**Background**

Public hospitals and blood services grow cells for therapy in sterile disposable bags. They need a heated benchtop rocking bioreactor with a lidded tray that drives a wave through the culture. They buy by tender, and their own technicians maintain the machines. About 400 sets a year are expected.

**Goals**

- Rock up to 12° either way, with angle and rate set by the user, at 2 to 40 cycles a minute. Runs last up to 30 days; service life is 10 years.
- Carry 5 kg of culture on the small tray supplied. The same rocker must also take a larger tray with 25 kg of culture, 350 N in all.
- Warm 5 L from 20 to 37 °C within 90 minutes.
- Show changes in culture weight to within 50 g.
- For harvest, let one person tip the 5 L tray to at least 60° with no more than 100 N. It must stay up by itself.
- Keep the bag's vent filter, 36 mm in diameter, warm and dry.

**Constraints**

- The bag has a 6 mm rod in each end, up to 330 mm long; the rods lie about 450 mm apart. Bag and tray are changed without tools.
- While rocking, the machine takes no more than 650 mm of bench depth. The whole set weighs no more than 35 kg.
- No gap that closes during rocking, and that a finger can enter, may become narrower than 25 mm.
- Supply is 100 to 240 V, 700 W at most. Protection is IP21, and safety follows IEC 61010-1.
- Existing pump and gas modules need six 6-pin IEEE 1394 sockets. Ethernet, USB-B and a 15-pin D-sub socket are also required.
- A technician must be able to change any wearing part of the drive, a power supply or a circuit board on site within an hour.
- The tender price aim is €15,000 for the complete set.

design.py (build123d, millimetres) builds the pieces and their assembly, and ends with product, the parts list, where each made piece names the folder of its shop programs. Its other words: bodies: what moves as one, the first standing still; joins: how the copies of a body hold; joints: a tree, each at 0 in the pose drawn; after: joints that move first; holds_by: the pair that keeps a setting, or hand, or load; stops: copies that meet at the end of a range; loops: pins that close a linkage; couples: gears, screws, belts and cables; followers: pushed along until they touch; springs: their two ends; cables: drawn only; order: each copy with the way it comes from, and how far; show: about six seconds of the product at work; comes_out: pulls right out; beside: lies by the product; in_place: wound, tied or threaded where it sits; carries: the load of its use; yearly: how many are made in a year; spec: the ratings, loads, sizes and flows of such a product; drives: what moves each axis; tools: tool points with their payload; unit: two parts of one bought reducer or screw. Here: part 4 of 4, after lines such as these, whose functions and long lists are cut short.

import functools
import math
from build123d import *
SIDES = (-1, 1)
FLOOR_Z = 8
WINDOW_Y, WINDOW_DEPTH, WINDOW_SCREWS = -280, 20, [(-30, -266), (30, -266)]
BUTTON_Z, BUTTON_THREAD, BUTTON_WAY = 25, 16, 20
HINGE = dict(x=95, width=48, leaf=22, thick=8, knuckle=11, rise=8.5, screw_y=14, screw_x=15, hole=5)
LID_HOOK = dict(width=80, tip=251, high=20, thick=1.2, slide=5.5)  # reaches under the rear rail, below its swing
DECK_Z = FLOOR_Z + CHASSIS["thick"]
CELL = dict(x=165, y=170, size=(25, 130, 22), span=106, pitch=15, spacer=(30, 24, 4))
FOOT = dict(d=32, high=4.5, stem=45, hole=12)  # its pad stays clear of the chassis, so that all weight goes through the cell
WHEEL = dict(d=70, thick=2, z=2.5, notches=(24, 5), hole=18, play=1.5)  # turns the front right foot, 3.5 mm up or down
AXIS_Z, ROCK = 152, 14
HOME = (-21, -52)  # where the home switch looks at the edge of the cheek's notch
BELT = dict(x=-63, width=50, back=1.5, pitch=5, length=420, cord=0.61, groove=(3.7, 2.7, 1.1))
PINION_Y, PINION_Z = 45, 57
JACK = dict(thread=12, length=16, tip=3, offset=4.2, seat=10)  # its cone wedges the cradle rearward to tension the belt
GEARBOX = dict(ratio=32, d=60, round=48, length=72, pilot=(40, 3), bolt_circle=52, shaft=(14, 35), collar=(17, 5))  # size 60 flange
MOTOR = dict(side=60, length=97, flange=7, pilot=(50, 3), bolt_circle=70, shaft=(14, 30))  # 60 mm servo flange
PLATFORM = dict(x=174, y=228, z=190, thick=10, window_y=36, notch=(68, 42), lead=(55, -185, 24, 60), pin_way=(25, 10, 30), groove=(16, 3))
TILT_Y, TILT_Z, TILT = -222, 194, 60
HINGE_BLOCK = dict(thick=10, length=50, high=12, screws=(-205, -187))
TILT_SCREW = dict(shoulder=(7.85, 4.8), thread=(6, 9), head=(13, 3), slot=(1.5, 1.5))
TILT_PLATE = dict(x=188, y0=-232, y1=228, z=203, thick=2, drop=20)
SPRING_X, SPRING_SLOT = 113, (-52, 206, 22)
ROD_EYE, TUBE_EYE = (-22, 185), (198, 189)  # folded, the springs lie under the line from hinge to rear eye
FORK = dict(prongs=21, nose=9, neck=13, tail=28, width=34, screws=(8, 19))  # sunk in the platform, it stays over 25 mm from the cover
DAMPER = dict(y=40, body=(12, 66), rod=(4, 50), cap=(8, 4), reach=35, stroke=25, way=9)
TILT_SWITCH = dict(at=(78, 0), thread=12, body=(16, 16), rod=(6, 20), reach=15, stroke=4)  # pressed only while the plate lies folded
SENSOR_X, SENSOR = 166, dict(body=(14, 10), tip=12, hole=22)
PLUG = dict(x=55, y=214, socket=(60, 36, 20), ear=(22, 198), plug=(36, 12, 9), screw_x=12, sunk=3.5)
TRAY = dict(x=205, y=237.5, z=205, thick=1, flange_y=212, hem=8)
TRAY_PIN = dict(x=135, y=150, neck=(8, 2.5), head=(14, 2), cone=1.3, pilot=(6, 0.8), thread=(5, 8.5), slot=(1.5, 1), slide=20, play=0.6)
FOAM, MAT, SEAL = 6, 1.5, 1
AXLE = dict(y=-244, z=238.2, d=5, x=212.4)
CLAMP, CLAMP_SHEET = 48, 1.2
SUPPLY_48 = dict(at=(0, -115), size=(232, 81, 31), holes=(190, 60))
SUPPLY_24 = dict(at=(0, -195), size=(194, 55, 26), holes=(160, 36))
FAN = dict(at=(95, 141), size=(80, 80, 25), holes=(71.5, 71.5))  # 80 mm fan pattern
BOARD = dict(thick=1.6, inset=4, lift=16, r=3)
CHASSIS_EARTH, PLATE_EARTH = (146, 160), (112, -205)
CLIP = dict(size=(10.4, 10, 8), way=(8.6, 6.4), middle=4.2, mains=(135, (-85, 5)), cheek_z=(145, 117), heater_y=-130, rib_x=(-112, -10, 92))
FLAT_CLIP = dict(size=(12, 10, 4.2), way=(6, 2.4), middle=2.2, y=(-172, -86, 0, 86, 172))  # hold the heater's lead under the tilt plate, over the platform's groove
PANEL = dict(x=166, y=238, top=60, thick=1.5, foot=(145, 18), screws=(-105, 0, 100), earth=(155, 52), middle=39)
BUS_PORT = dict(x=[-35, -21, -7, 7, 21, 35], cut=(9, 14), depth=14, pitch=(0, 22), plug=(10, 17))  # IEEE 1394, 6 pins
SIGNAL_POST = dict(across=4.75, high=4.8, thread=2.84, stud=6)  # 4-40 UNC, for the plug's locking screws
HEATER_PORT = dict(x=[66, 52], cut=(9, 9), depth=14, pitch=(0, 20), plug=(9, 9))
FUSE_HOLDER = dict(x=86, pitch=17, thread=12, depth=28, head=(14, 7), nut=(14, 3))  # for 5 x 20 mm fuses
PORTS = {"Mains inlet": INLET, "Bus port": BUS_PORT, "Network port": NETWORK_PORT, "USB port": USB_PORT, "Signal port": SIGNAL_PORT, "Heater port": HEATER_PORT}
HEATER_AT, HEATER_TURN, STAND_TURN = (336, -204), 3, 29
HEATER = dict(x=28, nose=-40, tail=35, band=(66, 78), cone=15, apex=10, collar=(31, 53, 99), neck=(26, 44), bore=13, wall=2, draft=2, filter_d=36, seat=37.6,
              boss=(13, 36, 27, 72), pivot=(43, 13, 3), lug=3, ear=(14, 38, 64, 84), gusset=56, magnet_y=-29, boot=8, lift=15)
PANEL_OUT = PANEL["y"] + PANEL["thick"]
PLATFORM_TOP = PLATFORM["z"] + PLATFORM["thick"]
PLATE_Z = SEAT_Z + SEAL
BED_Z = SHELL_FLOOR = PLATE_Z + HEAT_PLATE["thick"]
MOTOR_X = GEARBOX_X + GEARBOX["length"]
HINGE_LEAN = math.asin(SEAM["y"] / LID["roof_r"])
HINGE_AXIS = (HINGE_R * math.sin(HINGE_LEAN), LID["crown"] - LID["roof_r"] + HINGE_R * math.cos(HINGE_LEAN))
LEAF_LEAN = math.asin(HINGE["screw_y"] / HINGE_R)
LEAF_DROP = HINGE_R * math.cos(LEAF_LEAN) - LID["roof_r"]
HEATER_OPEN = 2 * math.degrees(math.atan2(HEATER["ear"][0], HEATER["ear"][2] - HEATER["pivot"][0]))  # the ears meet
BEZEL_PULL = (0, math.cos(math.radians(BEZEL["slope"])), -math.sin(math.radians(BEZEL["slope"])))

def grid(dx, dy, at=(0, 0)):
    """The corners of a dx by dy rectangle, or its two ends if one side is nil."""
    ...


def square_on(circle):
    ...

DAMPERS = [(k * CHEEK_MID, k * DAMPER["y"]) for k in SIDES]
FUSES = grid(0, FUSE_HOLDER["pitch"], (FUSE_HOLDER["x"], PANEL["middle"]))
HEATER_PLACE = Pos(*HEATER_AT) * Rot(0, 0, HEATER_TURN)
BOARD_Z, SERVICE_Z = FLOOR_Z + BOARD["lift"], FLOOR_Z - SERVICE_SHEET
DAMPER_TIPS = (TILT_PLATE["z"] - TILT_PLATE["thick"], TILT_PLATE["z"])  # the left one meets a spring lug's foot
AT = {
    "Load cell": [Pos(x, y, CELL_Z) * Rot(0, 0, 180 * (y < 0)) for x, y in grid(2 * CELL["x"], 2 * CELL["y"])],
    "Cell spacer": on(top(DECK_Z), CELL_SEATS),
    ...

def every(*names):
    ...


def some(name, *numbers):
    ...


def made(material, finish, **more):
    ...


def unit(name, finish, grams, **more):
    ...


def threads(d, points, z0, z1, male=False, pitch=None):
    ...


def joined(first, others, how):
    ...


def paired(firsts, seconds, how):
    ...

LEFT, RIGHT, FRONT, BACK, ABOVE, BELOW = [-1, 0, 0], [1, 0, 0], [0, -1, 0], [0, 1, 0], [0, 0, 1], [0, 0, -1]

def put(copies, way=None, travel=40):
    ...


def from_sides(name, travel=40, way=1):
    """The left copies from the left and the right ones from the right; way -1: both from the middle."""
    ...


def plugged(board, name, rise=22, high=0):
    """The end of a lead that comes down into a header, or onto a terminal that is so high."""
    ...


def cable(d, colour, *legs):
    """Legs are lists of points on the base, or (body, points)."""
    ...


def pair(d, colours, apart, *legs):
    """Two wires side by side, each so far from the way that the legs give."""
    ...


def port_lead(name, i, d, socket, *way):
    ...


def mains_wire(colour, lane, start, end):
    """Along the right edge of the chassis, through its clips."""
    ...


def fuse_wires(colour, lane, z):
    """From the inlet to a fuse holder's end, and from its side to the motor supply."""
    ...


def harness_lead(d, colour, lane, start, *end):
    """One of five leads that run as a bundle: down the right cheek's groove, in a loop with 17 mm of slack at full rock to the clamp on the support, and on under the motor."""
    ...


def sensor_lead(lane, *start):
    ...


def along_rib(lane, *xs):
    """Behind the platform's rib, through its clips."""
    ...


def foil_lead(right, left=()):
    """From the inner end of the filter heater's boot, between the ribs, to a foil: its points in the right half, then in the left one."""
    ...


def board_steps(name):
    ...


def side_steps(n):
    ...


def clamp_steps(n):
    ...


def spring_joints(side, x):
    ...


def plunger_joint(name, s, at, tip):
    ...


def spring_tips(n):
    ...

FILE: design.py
ALUMINIUM, STAINLESS, WHITE = "aluminium 6061-T6", "stainless steel 304", "white plastic"
MADE = {
    "Chassis": made(ALUMINIUM, "aluminium"),
    "Cell spacer": made(ALUMINIUM, "aluminium"),
    "Support": made(ALUMINIUM, "aluminium"),
    "Stop sleeve": made("stainless steel 303", "stainless steel"),
    "Cradle foot": made(ALUMINIUM, "aluminium"),
    "Gearbox wall": made(ALUMINIUM, "aluminium"),
    "Bearing wall": made(ALUMINIUM, "aluminium"),
    "Pinion": made(ALUMINIUM, "aluminium"),
    "Pinion stub": made("stainless steel 303", "stainless steel"),
    "Control board": made("FR4", "green plastic"),
    "Power board": made("FR4", "green plastic"),
    "Weighing board": made("FR4", "green plastic"),
    "Rear panel": made(STAINLESS, "stainless steel"),
    "Window": made("acrylic", "#5a0f16 plastic"),
    "Cover": made("ABS V0", WHITE),
    "Grip": made("ABS V0", WHITE),
    "Cover block": made("ABS", WHITE),
    "Belt collar": made("PA12", "black plastic"),
    "Rear bezel": made("ABS V0", WHITE),
    "Platform": made(ALUMINIUM, "aluminium"),
    "Cheek": made(ALUMINIUM, "aluminium"),
    "Pivot pin": made("stainless steel 303", "stainless steel"),
    "Drum": made(ALUMINIUM, "aluminium"),
    "Drum plate": made(ALUMINIUM, "black anodised aluminium"),
    "Spring fork": made(ALUMINIUM, "aluminium"),
    "Left hinge block": made(ALUMINIUM, "aluminium"),
    "Right hinge block": made(ALUMINIUM, "aluminium"),
    "Tilt plate": made(STAINLESS, "stainless steel"),
    "Tilt bush": made("acetal (POM)", WHITE),
    "Tilt screw": made("stainless steel 303", "stainless steel", threads=threads(6, [(0, 0)], -TILT_SCREW["thread"][1], -1.5, male=True)),
    "Spring lug": made(STAINLESS, "stainless steel"),
    "Tray base": made(STAINLESS, "stainless steel"),
    "Tray pin": made("stainless steel 303", "stainless steel"),
    "Jaw": made(STAINLESS, "stainless steel"),
    "Insulation": made("foam", "dark grey foam"),
    "Tray shell": made("ABS V0", WHITE),
    "Plate seal": made("foam", "light grey foam"),
    "Heat plate": made("aluminium 5052-H32", "#b4b6b8 paint"),
    "Sensor ring": made("PC", WHITE),
    "Clamp spring": made("stainless spring steel 301", "stainless steel", flexible=True),
    "Clamp axle": made("stainless steel 303", "stainless steel"),
    "Rail": made(STAINLESS, "stainless steel"),
    "Right opener": made("ABS", "black plastic"),
    "Left opener": made("ABS", "black plastic"),
    "Lid": made("ABS", WHITE),
    "Hatch": made("ABS", WHITE),
    "Backing plate": made(STAINLESS, "stainless steel"),
    "Heater stand": made("ABS", "#f1efe6 plastic"),
    "Left heater shell": made("ABS V0", WHITE),
    "Right heater shell": made("ABS V0", WHITE),
    "Supply plate": made("aluminium 5052-H32", "aluminium"),
    "Board plate": made("aluminium 5052-H32", "aluminium"),
    "Side panel": made(STAINLESS, "stainless steel"),
    "Support collar": made("PA12", WHITE),
    "Foot wheel": made(STAINLESS, "stainless steel"),
    "Pivot guard": made(ALUMINIUM, "aluminium"),
    "Floating pin": made("stainless steel 303", "stainless steel"),
    "Sensor membrane": made("rubber EPDM", "black rubber"),
    "Sensor cap": made(STAINLESS, "stainless steel"),
    "Lid hook": made(STAINLESS, "stainless steel"),
    "Bag hook": made(STAINLESS, "stainless steel"),
    "Support tie": made(STAINLESS, "stainless steel"),
    "Platform rib": made(ALUMINIUM, "aluminium"),
}
for block in ("Left hinge block", "Right hinge block"):
    MADE[block]["threads"] = [{"male": False, "d": 6, "pitch": 1, "from": [0, 0, 0], "to": [HINGE_BLOCK["thick"] * (1 if block[0] == "R" else -1), 0, 0]}]
STANDARD = {
    "ISO10642 M3x8": ["Supply screw", "Spacer screw"], "ISO10642 M3x16": ["Window screw"], "ISO10642 M4x10": ["Service screw"],
    "ISO10642 M4x12": ["Panel screw", "Drive screw"], "ISO10642 M4x16": ["Cover screw"], "ISO10642 M4x35": ["Fan screw"],
    "ISO10642 M4x20": ["Block screw"], "ISO10642 M5x20": ["Wall screw", "Gearbox screw", "Drum plate screw", "Fork screw", "Guard screw"],
    "ISO10642 M6x20": ["Cheek screw", "Drum screw", "Rib screw"], "ISO10642 M6x25": ["Cell screw"], "ISO10642 M8x25": ["Support screw"],
    "ISO10642 M3x10": ["Opener screw"], "ISO4762 M3x8": ["Plug screw"], "ISO4762 M4x16": ["Motor screw"], "ISO4762 M8x16": ["Tray lock"], "ISO7380 M4x8": ["Earth screw"],
    "ISO7380 M3x6": ["Board screw", "Port screw", "Bezel screw"], "ISO7380 M4x10": ["Hinge screw", "Side screw", "Harness screw"], "ISO7380 M6x20": ["Cradle screw"],
    "ISO4017 M8x20": ["Tie screw"], "ISO4017 M10x20": ["Pivot bolt"], "ISO7089 M5": ["Tray pin washer"], "ISO7089 M6": ["Cradle washer"], "ISO7089 M8": ["Lock washer"], "ISO7089 M10": ["Pivot washer"],
    "ISO10511 M3": ["Socket nut", "Grip nut"], "ISO10511 M4": ["Drive nut", "Fan nut"], "ISO7040 M5": ["Tray pin nut"], "ISO4032 M4": ["Earth nut"], "ISO4035 M8": ["Foot nut", "Wheel nut"],
    "ISO2338 5x16": ["Cheek dowel", "Wall dowel"], "ISO2338 6x18": ["Support dowel"], "ISO2338 10x32": ["Stop pin"],
    "INSERT M3x6": ["Window insert"], "INSERT M4x8": ["Cover insert"], "DIN6799 5": ["Lug clip", "Fork clip"],
    "BEARING 6204": ["Pivot bearing inner ring", "Pivot bearing outer ring"], "BEARING 6202": ["Pinion bearing inner ring", "Pinion bearing outer ring"],
    "FOOT 10x3": ["Rest pad"], "MAGNET 6x3": ["Heater magnet"],
}
# Clinch nuts and studs are of hardened stainless, the kind made for pressing into 304 sheet.
CLINCHED = {"CLINCH M3": ["Bezel nut", "Plug nut"], "CLINCH M4": ["Panel nut"], "STUD M3x10": ["Socket stud", "Grip stud"], "STUD M4x10": ["Earth stud"]}
GEARBOX_NAME = "planetary gearbox size 60, 32:1, 44 N m"
MOTOR_NAME = "brushless servo motor 60 mm 48 V 200 W, 0.64 N m, with encoder and 24 V power-off brake"
# With the empty tray the pair takes over at about 20 degrees and gives 24 N m upright; 45 N at the rear edge folds it again.
SPRING_NAME = "gas spring 8/18, 60 N, stroke 140, oil-damped both ways over the whole stroke, for any position"
# Together they take 16 J; the tray falls through its last 10 degrees with 4 J under 5 L, and 11 J under 25 kg.
DAMPER_NAME = "hydraulic end damper 12 x 66, stroke 25, 8 J, self-adjusting, with 5 N return spring"
SWITCH_NAME = "sealed plunger switch M12, 2 normally open poles 30 V DC 2 A, with 4-core lead"
HINGE_NAME = "one-way friction torque hinge 48 mm, 0.7 N m closing, 0.2 N m opening, stop at 110 degrees"
BUTTON_NAME = "latching push button switch M16, 2 poles 60 V DC 1 A, with green ring LED 3 V"
PORT_NAMES = {"Mains inlet": ("IEC 60320 C14 mains inlet 250 V 10 A with filter", "black plastic", 45), "Bus port": ("IEEE 1394 6-pin panel socket", "steel", 8),
              "Network port": ("RJ45 panel coupler", "steel", 12), "USB port": ("USB-B panel socket", "steel", 10), "Signal port": ("D-sub 15 socket", "steel", 12),
              "Heater port": ("2-pole panel socket 24 V 2 A", "black plastic", 6)}
UNITS = {
    "Load cell": unit("bending-beam load cell 50 kg with built-in overload stop, 130 x 25 x 22, threads M6 and M8", "aluminium", 170,
                      threads=threads(6, grid(CELL["pitch"], 0, (0, -CELL["span"] / 2)), 0, CELL["size"][2]) + threads(8, [(0, CELL["span"] / 2)], 0, CELL["size"][2])),
    "Foot": unit("levelling foot M8 x 45 with rubber pad and locking patch", "black rubber", 30, threads=threads(8, [(0, 0)], FOOT["high"], FOOT["high"] + FOOT["stem"], male=True)),
    "Adjusting foot": unit("low levelling foot M8 x 47 with swivel pad and locking patch", "black rubber", 22,
                           threads=threads(8, [(0, 0)], WHEEL["z"], FOOT["high"] + FOOT["stem"], male=True)),
    "Jack screw": unit("cone-point set screw ISO 4027 M12 x 16 with locking patch", "stainless steel", 10,
                       threads=threads(JACK["thread"], [(0, 0)], 0, (JACK["thread"] - JACK["tip"]) / 2 - JACK["length"], male=True)),
    "Home switch": unit("inductive proximity switch M8 24 V NPN, factor 1, range 2 mm", "steel", 15, threads=threads(8, [(0, 0)], -26, 0, male=True, pitch=1)),
    "Support diamond pin": unit("shouldered diamond locating pin, head 5.96 x 10, shank 4 n6 x 6", "stainless steel", 2),
    "Wall diamond pin": unit("shouldered diamond locating pin, head 4.96 x 7, shank 3 n6 x 6", "stainless steel", 1),
    "Earth washer": unit("serrated lock washer DIN 6798 A 4.3", "steel", 0.2),
    "Switch nut": unit("thin hexagon nut M8 x 1", "steel", 3, threads=threads(8, [(0, 0)], 0, 4, pitch=1)),
    "Gearbox": unit(GEARBOX_NAME, "dark grey paint", 850, threads=threads(5, square_on(GEARBOX["bolt_circle"]), 0, -12)
                    + threads(4, square_on(MOTOR["bolt_circle"]), -GEARBOX["length"], 12 - GEARBOX["length"])),
    "Gearbox output": unit(GEARBOX_NAME, "steel", 170),
    "Gearbox input": unit(GEARBOX_NAME, "steel", 80),
    "Motor": unit(MOTOR_NAME, "black paint", 1000),
    "Motor rotor": unit(MOTOR_NAME, "steel", 250),
    "Key": unit("parallel key DIN 6885 A 5 x 5 x 25", "steel", 5),
    "Belt": unit("timing belt 50 AT5/420 with pinned joint, polyurethane with steel cords", "#b9b9b6 plastic", 70, material="TPU"),
    "Motor supply": unit("power supply 100-240 V to 48 V 500 W", "aluminium", 900, threads=threads(3, grid(*SUPPLY_48["holes"]), 0, 6)),
    "Logic supply": unit("power supply 100-240 V to 24 V 200 W", "aluminium", 470, threads=threads(3, grid(*SUPPLY_24["holes"]), 0, 6)),
    "Servo drive": unit("servo drive 48 V, 15 A peak, CANopen, with brake resistor", "black paint", 220),
    "Fan": unit("fan 80 mm 24 V 2 W", "black plastic", 85),
    "Board spacer": unit("hex spacer M3 x 16, female-female", "brass", 3, threads=threads(3, [(0, 0)], 0, 7) + threads(3, [(0, 0)], BOARD["lift"], BOARD["lift"] - 7)),
    "Fuse holder": unit("panel fuse holder M12 with fuse 5 x 20 mm, T 8 A 250 V", "black plastic", 6, threads=threads(FUSE_HOLDER["thread"], [(0, 0)], 0, -10, male=True, pitch=1)),
    "Fuse nut": unit("panel nut M12 x 1", "black plastic", 0.5, threads=threads(FUSE_HOLDER["thread"], [(0, 0)], 0, FUSE_HOLDER["nut"][1], pitch=1)),
    **dict.fromkeys(("Mains clip", "Harness clip"), unit("self-adhesive cable clip 10 x 10", WHITE, 0.5)),
    "Lead clip": unit("self-adhesive flat cable clip 12 x 10", WHITE, 0.3),
    "Harness clamp": unit("screw-mount snap-shut cable clamp for a 6 mm bundle, rubber-lined", "black plastic", 1.5),
    "Damper": unit(DAMPER_NAME, "steel", 28),
    "Damper rod": unit(DAMPER_NAME, "chrome", 6),
    "Tilt switch": unit(SWITCH_NAME, "stainless steel", 18, threads=threads(TILT_SWITCH["thread"], [(0, 0)], 0, PLATFORM["thick"], male=True, pitch=1)),
    "Switch plunger": unit(SWITCH_NAME, "stainless steel", 4),
    **{name: unit(*PORT_NAMES[name], threads=threads(3, grid(*p["pitch"]), 0, -5)) for name, p in PORTS.items()},
    "Bus jumper": unit("IEEE 1394 6-pin bus jumper plug", "#e4e4e2 plastic", 6),
    "Signal post": unit("D-sub jack post 4-40 UNC with M3 stud", "steel", 1, threads=threads(3, [(0, 0)], 0, -SIGNAL_POST["stud"], male=True)),
    "Heater plug": unit("2-pole keyed plug 24 V 2 A", "black plastic", 5),
    "Power button": unit(BUTTON_NAME, "#35d6a0 plastic", 14, threads=threads(BUTTON_THREAD, [(0, 0)], 0, -22, male=True, pitch=1)),
    "Button cap": unit(BUTTON_NAME, "stainless steel", 3),
    "Temperature sensor": unit("spring-loaded Pt1000 surface temperature sensor M8", "stainless steel", 15, threads=threads(8, [(0, 0)], 0, -9, male=True)),
    "Gas spring": unit(SPRING_NAME, "black paint", 130),
    "Gas spring rod": unit(SPRING_NAME, "chrome", 85),
    "Lug pin": unit("grooved clevis pin 6 x 18", "stainless steel", 5),
    "Fork pin": unit("grooved clevis pin 6 x 24", "stainless steel", 6),
    "Tray socket": unit("blind-mate power socket 60 V 10 A with floating contacts", WHITE, 35),
    "Tray plug": unit("blind-mate power plug 60 V 10 A", "black plastic", 8),
    "Heater mat": unit("silicone heater mat 48 V 140 W with 60 C thermostat and thermal fuse", "#b5452c rubber", 150),
    "Shell tape": unit("double-sided acrylic foam tape 12 x 1", "light grey foam", 4, material="foam"),
    "Lid bumper": unit("self-adhesive rubber bumper 20 x 8 x 5", "black rubber", 1, material="rubber"),
    "Hinge": unit(HINGE_NAME, "black plastic", 22, threads=threads(4, grid(2 * HINGE["screw_x"], 0, (0, HINGE["screw_y"])), -LEAF_DROP, HINGE["thick"] - 1.5 - LEAF_DROP)),
    "Hinge leaf": unit(HINGE_NAME, "black plastic", 24, threads=threads(4, grid(2 * HINGE["screw_x"], 0, (0, -HINGE["screw_y"])), -LEAF_DROP, HINGE["thick"] - 1.5 - LEAF_DROP)),
    "Heater foil": unit("self-limiting PTC foil heater 24 V 3 W, 55 C, with thermal fuse", "#8a4a1c plastic", 1),
    "Heater pin": unit("grooved pin ISO 8740 3 x 18", "stainless steel", 1),
    "Cable boot": unit("cable grommet with strain relief for 3 mm cord", "black rubber", 1),
}
HEATER_PIECES = every("Heater stand", "Left heater shell", "Right heater shell", "Heater pin", "Heater foil", "Heater magnet", "Cable boot")
BOOT_TIP = tuple((HEATER_PLACE * Pos(HEATER["boss"][1] + HEATER["boot"], *HEATER["boss"][2:])).position)
EARTH, CLIP_Z = "#7fb93a", PLATFORM["z"] - CLIP["middle"]
LEAD_Z, SENSOR_Z, UNDER_DRIVE, TERMINAL = TILT_PLATE["z"] - FLAT_CLIP["middle"], PLATFORM_TOP - 9, DECK_Z + 5, 12
PLUNGERS = {"left damper": ("Damper rod-1", "Damper-1", "Spring lug-1"), "right damper": ("Damper rod-2", "Damper-2", "Tilt plate-1"), "tilt switch": ("Switch plunger-1", "Tilt switch-1", "Tilt plate-1")}  # plunger, case, what presses it
heater_way = lambda v: [round(c, 4) for c in (Rot(0, 0, HEATER_TURN) * Pos(*v)).position]

product = {
    "name": "Rocking bioreactor",
    "yearly": 400,
    "pieces": {**{name: dict(folder=name.lower().replace(" ", "_"), **piece) for name, piece in MADE.items()},
               **{name: {"bought": size, **({"finish": "stainless steel"} if size.startswith("ISO") else {})} for size, names in STANDARD.items() for name in names},
               **{name: {"bought": size, "material": "stainless steel 420", "finish": "stainless steel"} for size, names in CLINCHED.items() for name in names}, **UNITS},
    "bodies": {
        "base": ["Chassis-1"],
        "platform": every("Platform", "Cheek", "Cheek dowel", "Cheek screw", "Pivot guard", "Guard screw", "Pivot bearing outer ring", "Drum", "Drum plate", "Drum screw", "Drum plate screw", "Spring fork", "Fork screw",
                          "Fork pin", "Fork clip", "Left hinge block", "Right hinge block", "Block screw", "Tilt screw", "Rest pad", "Tray lock", "Lock washer", "Harness clip", "Temperature sensor",
                          "Platform rib", "Rib screw", "Damper", "Tilt switch"),
        "pinion": every("Pinion", "Pinion stub", "Pinion bearing inner ring", "Gearbox output") + ["Key-1"],
        "rotor": every("Motor rotor", "Gearbox input") + ["Key-2"],
        "tilt": every("Tilt plate", "Tilt bush", "Spring lug", "Lug pin", "Lug clip", "Tray socket", "Socket stud", "Socket nut", "Tray base", "Tray pin", "Tray pin washer", "Tray pin nut", "Tray plug",
                      "Plug nut", "Plug screw", "Lead clip", "Jaw", "Bag hook", "Insulation", "Shell tape", "Tray shell", "Plate seal", "Heater mat", "Heat plate", "Sensor ring", "Sensor membrane", "Sensor cap", "Clamp spring",
                      "Lid", "Lid bumper", "Lid hook", "Hinge") + some("Backing plate", 1, 2) + some("Hinge screw", 1, 2, 3, 4),
        "hatch": every("Hatch", "Hinge leaf") + some("Backing plate", 3, 4) + some("Hinge screw", 5, 6, 7, 8),
        **{f"{end} clamp": [f"{name}-{n}" for name in ("Rail", "Clamp axle", "Right opener", "Left opener")] + some("Opener screw", 2 * n - 1, 2 * n) for n, end in ((1, "front"), (2, "rear"))},
        "left spring": ["Gas spring-1"], "left rod": ["Gas spring rod-1"], "right spring": ["Gas spring-2"], "right rod": ["Gas spring rod-2"],
        **{name: [moving] for name, (moving, _, _) in PLUNGERS.items()},
        "right shell": ["Right heater shell-1", "Heater foil-2", "Heater magnet-2", "Cable boot-1"], "left shell": ["Left heater shell-1", "Heater foil-1", "Heater magnet-1", "Heater pin-1"],
    },
    # Screws in metal that have no lock nut or washer go in with medium threadlocker, which no join names
    "joins": [
        *joined("Chassis-1", every("Support dowel", "Support diamond pin"), "press"), *joined("Chassis-1", every("Mains clip"), "glue"), *joined("Cradle foot-1", every("Wall dowel", "Wall diamond pin"), "press"),
        *paired(every("Support"), every("Stop pin"), "press"), *paired(every("Stop pin"), every("Stop sleeve"), "press"),
        ["Pinion-1", "Pinion stub-1", "glue"],  # retaining compound; the stub carries no torque
        ["Pinion-1", "Gearbox output-1", "glue"],
        ["Pinion stub-1", "Pinion bearing inner ring-1", "press"], ["Bearing wall-1", "Pinion bearing outer ring-1", "glue"],  # it cures once the walls are dowelled
        *joined("Rear panel-1", every("Panel nut", "Bezel nut"), "press"), *paired(every("Rear panel", "Supply plate"), every("Earth stud"), "press"),
        *paired(every("Bus port"), every("Bus jumper"), "press"), ["Heater port-1", "Heater plug-1", "press"],  # plugged in by hand
        *joined("Window-1", every("Window insert"), "press"), *paired(every("Cover block"), every("Cover insert"), "press"),  # knurled inserts, set hot
        *joined("Cover-1", every("Cover block", "Belt collar", "Support collar"), "glue"), *paired(sorted(2 * every("Side panel")), every("Grip stud"), "press"),
        ["Cover-1", "Rear bezel-1", "glue"],  # silicone sealant all round
        *paired(every("Cheek"), every("Pivot bearing outer ring"), "glue"),  # retaining compound, cured against the shoulder; it holds the locating bearing both ways, warm or cold
        *paired(every("Cheek"), every("Cheek dowel"), "press"),
        *joined("Platform-1", every("Rest pad"), "glue"), *paired(2 * ["Cheek-2"] + ["Platform-1"] + 3 * ["Platform rib-1"], every("Harness clip"), "glue"),
        *joined("Tilt plate-1", every("Spring lug"), "weld"),  # spot welds
        *joined("Tilt plate-1", every("Tilt bush", "Socket stud"), "press"), *joined("Tilt plate-1", every("Lead clip"), "glue"), *joined("Tray base-1", every("Plug nut"), "press"),
        ["Tray base-1", "Tilt plate-1", "rests"],  # its pins are hooked in the keyholes, and the tray locks bar their way back
        *joined("Tray base-1", every("Jaw"), "weld"), *paired(every("Jaw"), every("Bag hook"), "weld"),  # spot welds
        *joined("Tray base-1", every("Insulation", "Shell tape"), "glue"), *joined("Tray shell-1", every("Insulation", "Shell tape"), "glue"),
        *joined("Tray shell-1", every("Bag hook"), "glue"),  # elastic sealant along both ends
        ["Tray shell-1", "Plate seal-1", "glue"], *joined("Heat plate-1", every("Plate seal", "Heater mat", "Sensor ring"), "glue"),
        *joined("Sensor membrane-1", every("Sensor ring", "Sensor cap"), "glue"),
        *joined("Lid-1", every("Lid bumper", "Lid hook"), "glue"), *joined("Tray shell-1", every("Lid bumper"), "rests"),
        ["Left heater shell-1", "Heater pin-1", "press"], ["Right heater shell-1", "Cable boot-1", "snap"],
        *paired(every("Left heater shell", "Right heater shell") * 2, every("Heater foil", "Heater magnet"), "glue"),
    ],
    "joints": [
        {"name": "rock", "type": "hinge", "on": "base", "moves": "platform", "at": [0, 0, AXIS_Z], "axis": RIGHT, "range": [-ROCK, ROCK]},
        {"name": "pinion", "type": "hinge", "on": "base", "moves": "pinion", "at": [BELT["x"], PINION_Y, PINION_Z], "axis": RIGHT},
        {"name": "rotor", "type": "hinge", "on": "base", "moves": "rotor", "at": [MOTOR_X, PINION_Y, PINION_Z], "axis": RIGHT},
        {"name": "tilt", "type": "hinge", "on": "platform", "moves": "tilt", "at": [0, TILT_Y, TILT_Z], "axis": RIGHT, "range": [0, TILT], "after": {"rock": ROCK},
         "holds_by": ["Gas spring-1", "Gas spring rod-1"]},
        {"name": "hatch", "type": "hinge", "on": "tilt", "moves": "hatch", "at": [0, *HINGE_AXIS], "axis": LEFT, "range": [0, 110], "holds_by": ["Hinge-1", "Hinge leaf-1"]},
        {"name": "front clamp", "type": "hinge", "on": "tilt", "moves": "front clamp", "at": [0, AXLE["y"], AXLE["z"]], "axis": RIGHT, "range": [0, CLAMP]},
        {"name": "rear clamp", "type": "hinge", "on": "tilt", "moves": "rear clamp", "at": [0, -AXLE["y"], AXLE["z"]], "axis": LEFT, "range": [0, CLAMP]},
        *spring_joints("left", -SPRING_X), *spring_joints("right", SPRING_X),
        *[plunger_joint(f"{side} damper", DAMPER, at, tip) for side, at, tip in zip(("left", "right"), DAMPERS, DAMPER_TIPS)],
        plunger_joint("tilt switch", TILT_SWITCH, TILT_SWITCH["at"], TILT_PLATE["z"]),
        # Lifted off its stand, the filter heater is pinched open by its ears to take the filter.
        {"name": "heater lift", "type": "slide", "on": "base", "moves": "right shell", "at": [*HEATER_AT, HEATER["neck"][1]], "axis": ABOVE, "range": [0, HEATER["lift"]], "comes_out": True},
        {"name": "heater hinge", "type": "hinge", "on": "right shell", "moves": "left shell", "at": list((HEATER_PLACE * Pos(0, HEATER["pivot"][0], HEATER["band"][1])).position), "axis": BELOW,
         "range": [0, HEATER_OPEN], "after": {"heater lift": HEATER["lift"]}, "holds_by": ["Heater magnet-1", "Heater magnet-2"]},
    ],
    "stops": [
        *[{"joint": "rock", "at": k * ROCK, "between": ["Cheek-2", "Stop sleeve-2"]} for k in SIDES],
        {"joint": "tilt", "at": 0, "between": ["Tilt plate-1", "Rest pad-1"]},
        {"joint": "tilt", "at": TILT, "between": ["Gas spring rod-1", "Gas spring-1"]},
        {"joint": "hatch", "at": 0, "between": ["Hatch-1", "Lid-1"]},
        *[{"joint": f"{end} clamp", "at": angle, "between": [f"Rail-{n}", f"Jaw-{n}"]} for n, end in ((1, "front"), (2, "rear")) for angle in (0, CLAMP)],
        *[{"joint": "heater hinge", "at": angle, "between": ["Left heater shell-1", "Right heater shell-1"]} for angle in (0, HEATER_OPEN)],
    ],
    "followers": [{"joint": name, "between": [moving, pressing], "toward": 1} for name, (moving, _, pressing) in PLUNGERS.items()],
    "loops": [{"between": [f"{side} rod", "tilt"], "at": [k * SPRING_X, *ROD_EYE], "axis": RIGHT} for k, side in zip(SIDES, ("left", "right"))],
    "couples": [
        {"follows": "pinion", "drive": "rock", "between": ["Pinion-1", "Drum-1"], "belt": "Belt-1"},
        {"follows": "rotor", "drive": "pinion", "ratio": GEARBOX["ratio"], "between": ["Gearbox input-1", "Gearbox output-1"], "unit": True},
    ],
    "springs": [spring_tips(n) for n in range(len(AT["Clamp spring"]))],
    # 0.64 N m x 96 x 0.9 gives 55 N m; the drive's current limit keeps the belt to 40 N m rated and 60 at the peak.
    "drives": [{"joint": "rock", "by": ["Motor-1", "Motor rotor-1"], "rated": 40, "peak": 60, "speed": 90, "brake": True}],
    "tools": [{"on": "Heat plate-1", "at": [0, 0, BED_Z + 30], "payload_kg": 25}],  # the rocker's rating, reached with its largest tray
    # Mains 100-240 V, 6.1 A at most: filtered inlet -> an 8 A fuse in each pole -> both supplies. The cord is the disconnect.
    #   Earth runs from the inlet to the rear panel's stud, the chassis and the supply plate's stud.
    # 48 V, 10.4 A from the motor supply -> power board, fused at 15 A. Two DC relays in series (16 A at 180 V DC) feed the servo drive (6.5 A at most)
    #   and the tray heater (2.9 A, fused at 5 A, switched by a MOSFET). The first precharges the drive through 47 ohm, the second bridges that resistor.
    # The front button latches: one pole feeds both relay coils and the heater's gate, the other the brake. Released, or with a lead off,
    #   it cuts drive and heater and lets the brake close, whatever the processor does; a reset by the watchdog does the same.
    # The tilt switch lies in series with it, one pole in the gates' feed and one in the brake's: a raised tray is neither heated nor rocked. The processor reads both.
    # 24 V, 8.4 A from the logic supply -> control board, fused at 4 A: processor, brake 0.3 A, fan 0.1 A and home switch.
    #   What leaves the case has a branch of its own, with a self-resetting fuse for each output: 0.5 A for each filter heater (0.25 A), 1.1 A for the module bus (0.5 A).
    # 5 V and 3.3 V are made on the control board, for its processor, network module, the bridge and converter of the three Pt1000, and the weighing board.
    # The motor's phases and encoder go to the servo drive, which takes its commands over CAN; the load cells go to the weighing board.
    "cables": [
        *fuse_wires("#6b4226", -1, FUSES[1][1]), *fuse_wires("blue", 0, FUSES[0][1]),
        cable(5, "black", [(116, -130, 24), (128, -140, 26), (124, -180, 24), (97, -195, 20)]),
        cable(2.5, EARTH, [(132, 196, 44), (138, 188, 50), (152, 200, 55), (PANEL["earth"][0], 229.5, PANEL["earth"][1])]),
        cable(2.5, EARTH, [(PANEL["earth"][0] - 2, 232, PANEL["earth"][1]), (147, 226, 50), (146, 205, 42), (147, 172, 25), (*CHASSIS_EARTH, DECK_Z + 3)]),
        mains_wire(EARTH, 1, [(CHASSIS_EARTH[0], CHASSIS_EARTH[1] - 4, DECK_Z + 1.5), (145, 140, 22)], [(139, -130, 21), (135, -185, 22), (118, -203, 24), (*PLATE_EARTH, SERVICE_Z + 10)]),
        cable(5, "red", [(-116, -105, 24), (-133, -90, 25), (-134, 60, 26), (-129, 105, 46)], plugged("Power", "48 V", 26, TERMINAL)),
        cable(4, "orange", [(-97, -195, 20), (-128, -182, 26), (-139, -140, 36), (-126, -70, 36), (-124, 70, 38), (-100, 100, 58), (-50, 108, 58)], plugged("Control", "24 V", 26, TERMINAL)),
        cable(5, "red", plugged("Power", "drive", 26, TERMINAL)[::-1], [(-36, 108, 50), (-14, 92, 34), (-8, 74, UNDER_DRIVE), (-8, 14, UNDER_DRIVE), (2, -18, 23), (23, -28, 24)]),
        cable(6, "orange", [(85, -28, 34), (85, -23, 54), (85, -8, 59), (85, 5, PINION_Z)]),
        cable(4, "grey", [(104, -28, 34), (108, -23, 54), (121, -8, 59), (123, 5, PINION_Z)]),
        cable(3, "grey", plugged("Control", "brake")[::-1], [(62, 104, 58), (100, 90, 58), (105, 75, PINION_Z)]),
        cable(3, "purple", plugged("Control", "drive", 16)[::-1], [(8, 92, 38), (8, 76, UNDER_DRIVE), (8, 12, UNDER_DRIVE), (12, -24, 30), (23, -40, 28)]),
        cable(4, "grey", plugged("Control", "weighing", 16)[::-1], [(-18, 93, 40), (-18, 76, UNDER_DRIVE), (-18, 14, UNDER_DRIVE), (-22, -6, 36), (-45, -14, 50)], plugged("Weighing", "control", 18)),
        cable(3, "black", [(-152.5, -125, 31), (-143, -110, 40), (-128, -72, 52), (-102, -64, 52)], plugged("Weighing", "cell 1", 18)),
        cable(3, "black", [(-152.5, 125, 31), (-145, 108, 36), (-128, 84, 48), (-116, 40, 48), (-105, -25, 54)], plugged("Weighing", "cell 2", 18)),
        cable(3, "black", [(152.5, -125, 31), (143, -108, 38), (120, -76, 46), (0, -68, 52)], plugged("Weighing", "cell 3", 18)),
        cable(3, "black", [(152.5, 125, 31), (146, 106, 36), (136, 86, 36), (122, 74, 31), (116, 56, UNDER_DRIVE), (116, 14, UNDER_DRIVE), (105, 0, 24), (30, 0, 34), (0, -30, 50)], plugged("Weighing", "cell 4", 18)),
        *pair(2.2, ("grey", "white"), (1.2, 0, 0), [(0, WINDOW_Y + 34, BUTTON_Z), (0, -238, 28), (0, -229, 45), (4, -200, 54), (10, -75, 58), (16, -6, 36), (18, 14, UNDER_DRIVE), (20, 76, UNDER_DRIVE), (26, 92, 38)],
              plugged("Control", "button", 16)),
        cable(3, "yellow", [(-4.5, WINDOW_Y + 34, BUTTON_Z), (-5, -238, 28), (-6, -229, 45), (-30, -195, 54), (-110, -100, 58), (-128, -30, 58), (-130, 70, 58), (-122, 165, 62)], plugged("Power", "button")),
        # The fan's two wires take the first two of its plug's three ways.
        *pair(1.4, ("black", "red"), (0, 1.2, 0), [(FAN["at"][0] - 38.5, 126, FLOOR_Z + FAN["size"][2]), (54, 130, 45)], [(x, y - 1.25, z) for x, y, z in plugged("Control", "fan", 14)]),
        cable(3, "black", [(-169, -HOME[0], AXIS_Z + HOME[1]), (-178, 24, 98), (-178, 52, 88), (-158, 82, 76), (-110, 112, 68), (-52, 148, 60)], plugged("Control", "home")),
        cable(3, "grey", plugged("Power", "control")[::-1], [(-72, 176, 56), (-40, 146, 54)], plugged("Control", "power")),

        # The heater's flat lead is clipped along the tilt plate, and hangs in a loop under the tilt hinge with 25 mm of slack when the plate is raised.
        harness_lead(2, "black", (2.1, 0), [
            ("tilt", [(PLUG["x"], y, LEAD_Z) for y in (TILT_PLATE["y1"] - PLUG["socket"][1], *FLAT_CLIP["y"][::-1], FLAT_CLIP["y"][0] - 16)]),
            ("platform", [(PLUG["x"], -205, 192), (PLUG["x"], -197, 179), (PLUG["x"], -170, 179), (PLUG["x"], -145, CLIP_Z), (PLUG["x"], -115, CLIP_Z), (62, -92, 175), (80, -69, 168), (108, -46, 164), (122, -40, 161)])],
            [(60, 120, 72), (-20, 140, 72)], plugged("Power", "heater", 26, TERMINAL)),
        harness_lead(3, "grey", (0, -1.6), [("platform", [(*TILT_SWITCH["at"], PLATFORM["z"] - TILT_SWITCH["body"][1]), (81, -4, 163), (100, -26, 160), (119, -37, 162)])], [(88, 150, 64), (58, 180, 58)], plugged("Control", "tilt")),
        *pair(2, ("white", "white"), (1.2, 0, 0), ("tilt", [(PLUG["x"], 172, PLATE_Z - MAT), (PLUG["x"], 179, 210), (PLUG["x"], 200, 209), (PLUG["x"], PLUG["y"] - 3, 210), (PLUG["x"], PLUG["y"], TRAY["z"])])),
        sensor_lead((-2.1, 0), (-SENSOR_X, 0, SENSOR_Z), (-SENSOR_X - 2, -6, 185), (-169, -30, 182), (-168, -54, 179), *along_rib(-1, -160, -120, -100, -20, 0, 84, 100), (116, -50, 169), (122, -42, 162)),
        sensor_lead((-1, 1.85), (0, 0, SENSOR_Z), (0, -5, 184), (6, -40, 181), *along_rib(0, 24, 84, 100), (116, -51, 172), (123, -44, 163)),
        sensor_lead((1, 1.85), (SENSOR_X, 0, SENSOR_Z), (SENSOR_X + 2, -6, 185), (169, -30, 182), (168, -54, 181), *along_rib(0, 160, 140, 126), (119, -53, 175), (122, -46, 166)),
        port_lead("Bus port", 5, 1.5, "bus"),
        cable(1.5, "grey", [(x, PANEL["y"] - BUS_PORT["depth"] - 0.75, PANEL["middle"]) for x in BUS_PORT["x"]]),  # ribbon along the six ports
        port_lead("Network port", 0, 4, "network", (-48, 203, 52)),
        port_lead("USB port", 0, 3, "usb", (-68, 204, 56), (-10, 206, 58)),
        port_lead("Signal port", 0, 4, "signal", (-108, 205, 54), (-30, 200, 64)),
        port_lead("Heater port", 0, 3, "filter heater 1", (62, 195, 54)),
        port_lead("Heater port", 1, 3, "filter heater 2", (50, 200, 48)),
        *pair(0.9, ("red", "black"), (0, 0, 0.6), *foil_lead([(24, 22), (17, 15.5), (13.2, 13.2)])),
        # The left foil's leads cross beside the hinge, with a loop in each half: 82 mm where the open shells need 68.
        *pair(0.9, ("red", "black"), (0, 0, 0.6), *foil_lead([(24, 27), (17, 30), (11, 23.5), (5, 30)], [(-5, 30), (-11, 23.5), (-17, 29), (-23, 24), (-19, 16), (-13.2, 13.2)])),
        cable(3, "black", ("right shell", [BOOT_TIP, (389, -169, 73)]), [(389, -155, 71), (364, -136, 66), (354, -104, 62), (349, -40, 58), (332, 34, 50), (309, 106, 38), (295, 145, 28), (308, 234, 14), (325, 335, 5),
                           (290, 395, 2), (170, 385, 8), (78, 325, 30), (HEATER_PORT["x"][0], PANEL_OUT + 31, PANEL["middle"])]),
    ],
    "order": [
        put("Chassis"), put("Cell spacer", ABOVE), put("Load cell", ABOVE), put("Cell screw", BELOW), put("Foot", BELOW, 60), put("Foot nut", ABOVE),
        put(["Earth washer-3"], ABOVE), put("Earth screw", ABOVE), put("Mains clip", ABOVE),
        {"group": "drive", "steps": [
            put(every("Gearbox", "Gearbox output", "Gearbox input")), put(["Key-1"], ABOVE), put("Gearbox wall", LEFT, 60), put("Gearbox screw", LEFT),
            {"group": "pinion", "steps": [put("Pinion"), put("Pinion stub", LEFT), put(every("Pinion bearing inner ring", "Pinion bearing outer ring"), LEFT)]},
            {"group": "cradle foot", "steps": [put("Cradle foot"), put(every("Wall dowel", "Wall diamond pin"), ABOVE)]},
            put("@pinion", LEFT, 50), put("Bearing wall", LEFT), put("@cradle foot", BELOW), put("Wall screw", BELOW),
            {"group": "motor", "steps": [put(every("Motor", "Motor rotor")), put(["Key-2"], ABOVE)]},
            put("@motor", RIGHT), put("Motor screw", RIGHT, 110)]},
        put("@drive", ABOVE, 90), put("Cradle washer", BELOW), put("Cradle screw", BELOW), put("Jack screw", BELOW),
        put(every("Support dowel", "Support diamond pin"), ABOVE), put("Support", ABOVE, 100), put("Support screw", BELOW), *from_sides("Stop pin", 45, -1), *from_sides("Stop sleeve", 25, -1),
        put("Support tie", ABOVE), put("Tie screw", ABOVE), put("Harness clamp", LEFT, 15), put("Harness screw", LEFT), put("Home switch", LEFT), put("Switch nut", LEFT),
        {"group": "panel", "steps": [put("Rear panel"), put("Panel nut", ABOVE), put("Bezel nut", FRONT), put(["Earth stud-1"], BACK), put(["Earth washer-1"], FRONT), put(["Earth nut-1"], FRONT),
                                     put("Fuse holder", BACK), put("Fuse nut", FRONT), put(every(*PORTS), FRONT), put("Port screw", BACK), put("Signal post", BACK)]},
        put("@panel", ABOVE, 60), put("Panel screw", BELOW),
        {"group": "window", "steps": [put("Window"), put("Window insert", BELOW), put(every("Power button", "Button cap"), FRONT)]},
        put("@window", ABOVE), put("Window screw", BELOW),
        {"group": "supply plate", "steps": [
            put("Supply plate"), put(["Earth stud-2"], BELOW), put(["Earth washer-2"], ABOVE), put(["Earth nut-2"], ABOVE),
            put(every("Motor supply", "Logic supply"), ABOVE), put("Supply screw", BELOW), put("Servo drive", ABOVE), put("Drive screw", BELOW), put("Drive nut", ABOVE), *board_steps("Weighing board")]},
        {"group": "board plate", "steps": [put("Board plate"), put("Fan", ABOVE), put("Fan screw", BELOW), put("Fan nut", ABOVE), *board_steps("Control board"), *board_steps("Power board")]},
        put("@supply plate", BELOW), put("@board plate", BELOW), put("Service screw", BELOW),
        # The base is wired now, while it lies open.
        {"group": "cover", "steps": [put("Cover"), put("Cover block", BELOW), put("Cover insert", BELOW), put("Belt collar", ABOVE, 90), put("Support collar", ABOVE)]},
        put("@cover", ABOVE, 200), put("Cover screw", BELOW), put("Rear bezel", list(BEZEL_PULL), 50), put("Bezel screw", BACK, 50), put("Bus jumper", BACK, 50),
        {"group": "adjusting foot", "steps": [put("Adjusting foot"), put("Foot wheel", ABOVE, 50), put("Wheel nut", ABOVE, 50)]},
        put("@adjusting foot", BELOW, 60),
        {"group": "platform", "steps": [
            put("Platform"),
            {"group": "drum", "steps": [put("Drum"), *from_sides("Drum plate"), *from_sides("Drum screw")]},
            put("@drum", BELOW), put("Drum plate screw", ABOVE),
            *[{"group": f"cheek {n}", "steps": [put(some("Cheek", n)), put([f"Damper-{n}", f"Damper rod-{n}"], ABOVE, 70)]} for n in (1, 2)],
            put("@cheek 1", BELOW), put("@cheek 2", BELOW), put("Cheek dowel", ABOVE), put("Cheek screw", ABOVE), put("Platform rib", BELOW), put("Rib screw", ABOVE),
            put(["Pivot bearing inner ring-1", "Pivot bearing outer ring-1"], LEFT), put(["Pivot bearing inner ring-2", "Pivot bearing outer ring-2"], RIGHT),
            put("Pivot guard", BELOW), put("Guard screw", ABOVE),
            put("Spring fork", BELOW), put("Fork screw", ABOVE), put("Left hinge block", LEFT), put("Right hinge block", RIGHT), *from_sides("Block screw"),
            put("Rest pad", ABOVE), put("Temperature sensor", ABOVE), put("Lock washer", BELOW), put("Tray lock", BELOW),
            put(every("Tilt switch", "Switch plunger"), BELOW), put(some("Harness clip", 1, 2), LEFT, 15), put(some("Harness clip", 3, 4, 5, 6), BELOW)]},
        put("@platform", ABOVE, 110),
        {"put": ["Belt-1"], "in_place": "threaded"},  # open, it is led round the pinion through the left flank and pinned shut on top of the drum
        put("Floating pin", RIGHT, 140), put("Pivot pin", LEFT), *from_sides("Pivot washer"), *from_sides("Pivot bolt"),
        # The jack screw now tensions the belt, and the cradle's screws are tightened, all from below.
        # The platform's leads are snapped into the harness clamp and plugged in through the open flanks.
        # For service the cover stays on: cells come out through the flanks, and the drive slides back and drops through the board plate's opening.
        *side_steps(1), *side_steps(2),
        {"group": "tilt plate", "steps": [
            put("Tilt plate"), put("Spring lug", BELOW), put("Socket stud", ABOVE), *from_sides("Tilt bush", 15, -1), put("Tray socket", BELOW), put("Socket nut", BELOW), put("Lead clip", BELOW),
            put(["Gas spring-1", "Gas spring rod-1"], BELOW), put(["Gas spring-2", "Gas spring rod-2"], BELOW), *from_sides("Lug pin", 25), put("Lug clip", BELOW, 15),
            {"group": "tray", "steps": [
                put("Tray base"), put("Plug nut", ABOVE), *[{"group": f"jaw {n}", "steps": [put(some("Jaw", n)), put(some("Bag hook", n), ABOVE)]} for n in (1, 2)], put("@jaw 1", ABOVE), put("@jaw 2", ABOVE),
                put("Tray pin", BELOW), put("Tray pin washer", ABOVE), put("Tray pin nut", ABOVE), put("Tray plug", BELOW), put("Plug screw", BELOW),
                put("Insulation", ABOVE), put("Shell tape", ABOVE), put("Tray shell", ABOVE, 60), put("Plate seal", ABOVE, 50),
                {"group": "heater", "steps": [put("Heat plate"), put("Heater mat", BELOW), put("Sensor ring", ABOVE), put("Sensor membrane", ABOVE), put("Sensor cap", ABOVE)]},
                put("@heater", ABOVE, 50), *clamp_steps(1), *clamp_steps(2)]},
            {"put": ["@tray"], "path": [[0, TRAY_PIN["slide"], 0], [0, 0, 40]]}]},
        put("@tilt plate", ABOVE, 60), *from_sides("Tilt screw"), *[{"put": some("Fork pin", n), "path": [[k * (FORK["prongs"] + 3.5), 0, 0], [0, 0, -25]]} for n, k in enumerate(SIDES, 1)], put("Fork clip", BELOW, 15),
        {"group": "lid", "steps": [put("Lid"), put("Lid bumper", BELOW), put("Lid hook", FRONT), put("Hatch", ABOVE, 220),
                                   put(["Hinge-1", "Hinge leaf-1"], ABOVE), put(["Hinge-2", "Hinge leaf-2"], ABOVE), put("Backing plate", BELOW),
                                   *[put(some("Hinge screw", *numbers), [0, -math.sin(a), -math.cos(a)]) for numbers, a in (((1, 2, 3, 4), HINGE_LEAN + LEAF_LEAN), ((5, 6, 7, 8), HINGE_LEAN - LEAF_LEAN))]]},
        {"put": ["@lid"], "path": [[0, LID_HOOK["slide"], 0], [0, 0, 60]]},
        put("Heater stand", ABOVE),
        {"group": "filter heater", "steps": [
            {"group": "left shell", "steps": [put("Left heater shell"), put(["Heater foil-1", "Heater magnet-1"], heater_way(RIGHT))]}, put("@left shell"),
            {"group": "right shell", "steps": [put("Right heater shell"), put(["Heater foil-2", "Heater magnet-2"], heater_way(LEFT)), put("Cable boot", heater_way(RIGHT))]},
            put("@right shell", heater_way(RIGHT)), put("Heater pin", ABOVE)]},
        put("@filter heater", ABOVE), put("Heater plug", BACK, 60),
    ],
    "show": [
        {"move": {"hatch": 100, "heater lift": HEATER["lift"]}, "seconds": 0.8}, {"move": {"front clamp": CLAMP, "rear clamp": CLAMP, "heater hinge": 65}, "seconds": 0.4},
        {"move": {"front clamp": 0, "rear clamp": 0, "heater hinge": 0}, "seconds": 0.3}, {"move": {"hatch": 0, "heater lift": 0}, "seconds": 0.7},
        *[{"move": {"rock": angle}, "seconds": 0.75} for angle in (-12, 12, -12, 12)],
        {"move": {"rock": ROCK}, "seconds": 0.2}, {"move": {"rock": ROCK, "tilt": TILT}, "seconds": 1.2}, {"move": {"rock": ROCK, "tilt": 0}, "seconds": 1}, {"move": {"rock": 0}, "seconds": 0.4},
    ],
    "carries": [{"on": ["Heat plate-1"], "newtons": 50}],  # 5 L of culture on the small tray
    "beside": HEATER_PIECES,
    "spec": {
        "grams": 30350,
        "volts": 230, "watts": 700, "ip": 21, "hot": {"Heater mat-1": 60, "Heater foil-1": 55, "Heater foil-2": 55},
        "loads": [{"on": "Tilt plate-1", "newtons": 350, "way": BELOW}, {"joint": "rock", "newton_metres": 60}],  # the largest tray with 25 L
    },
}
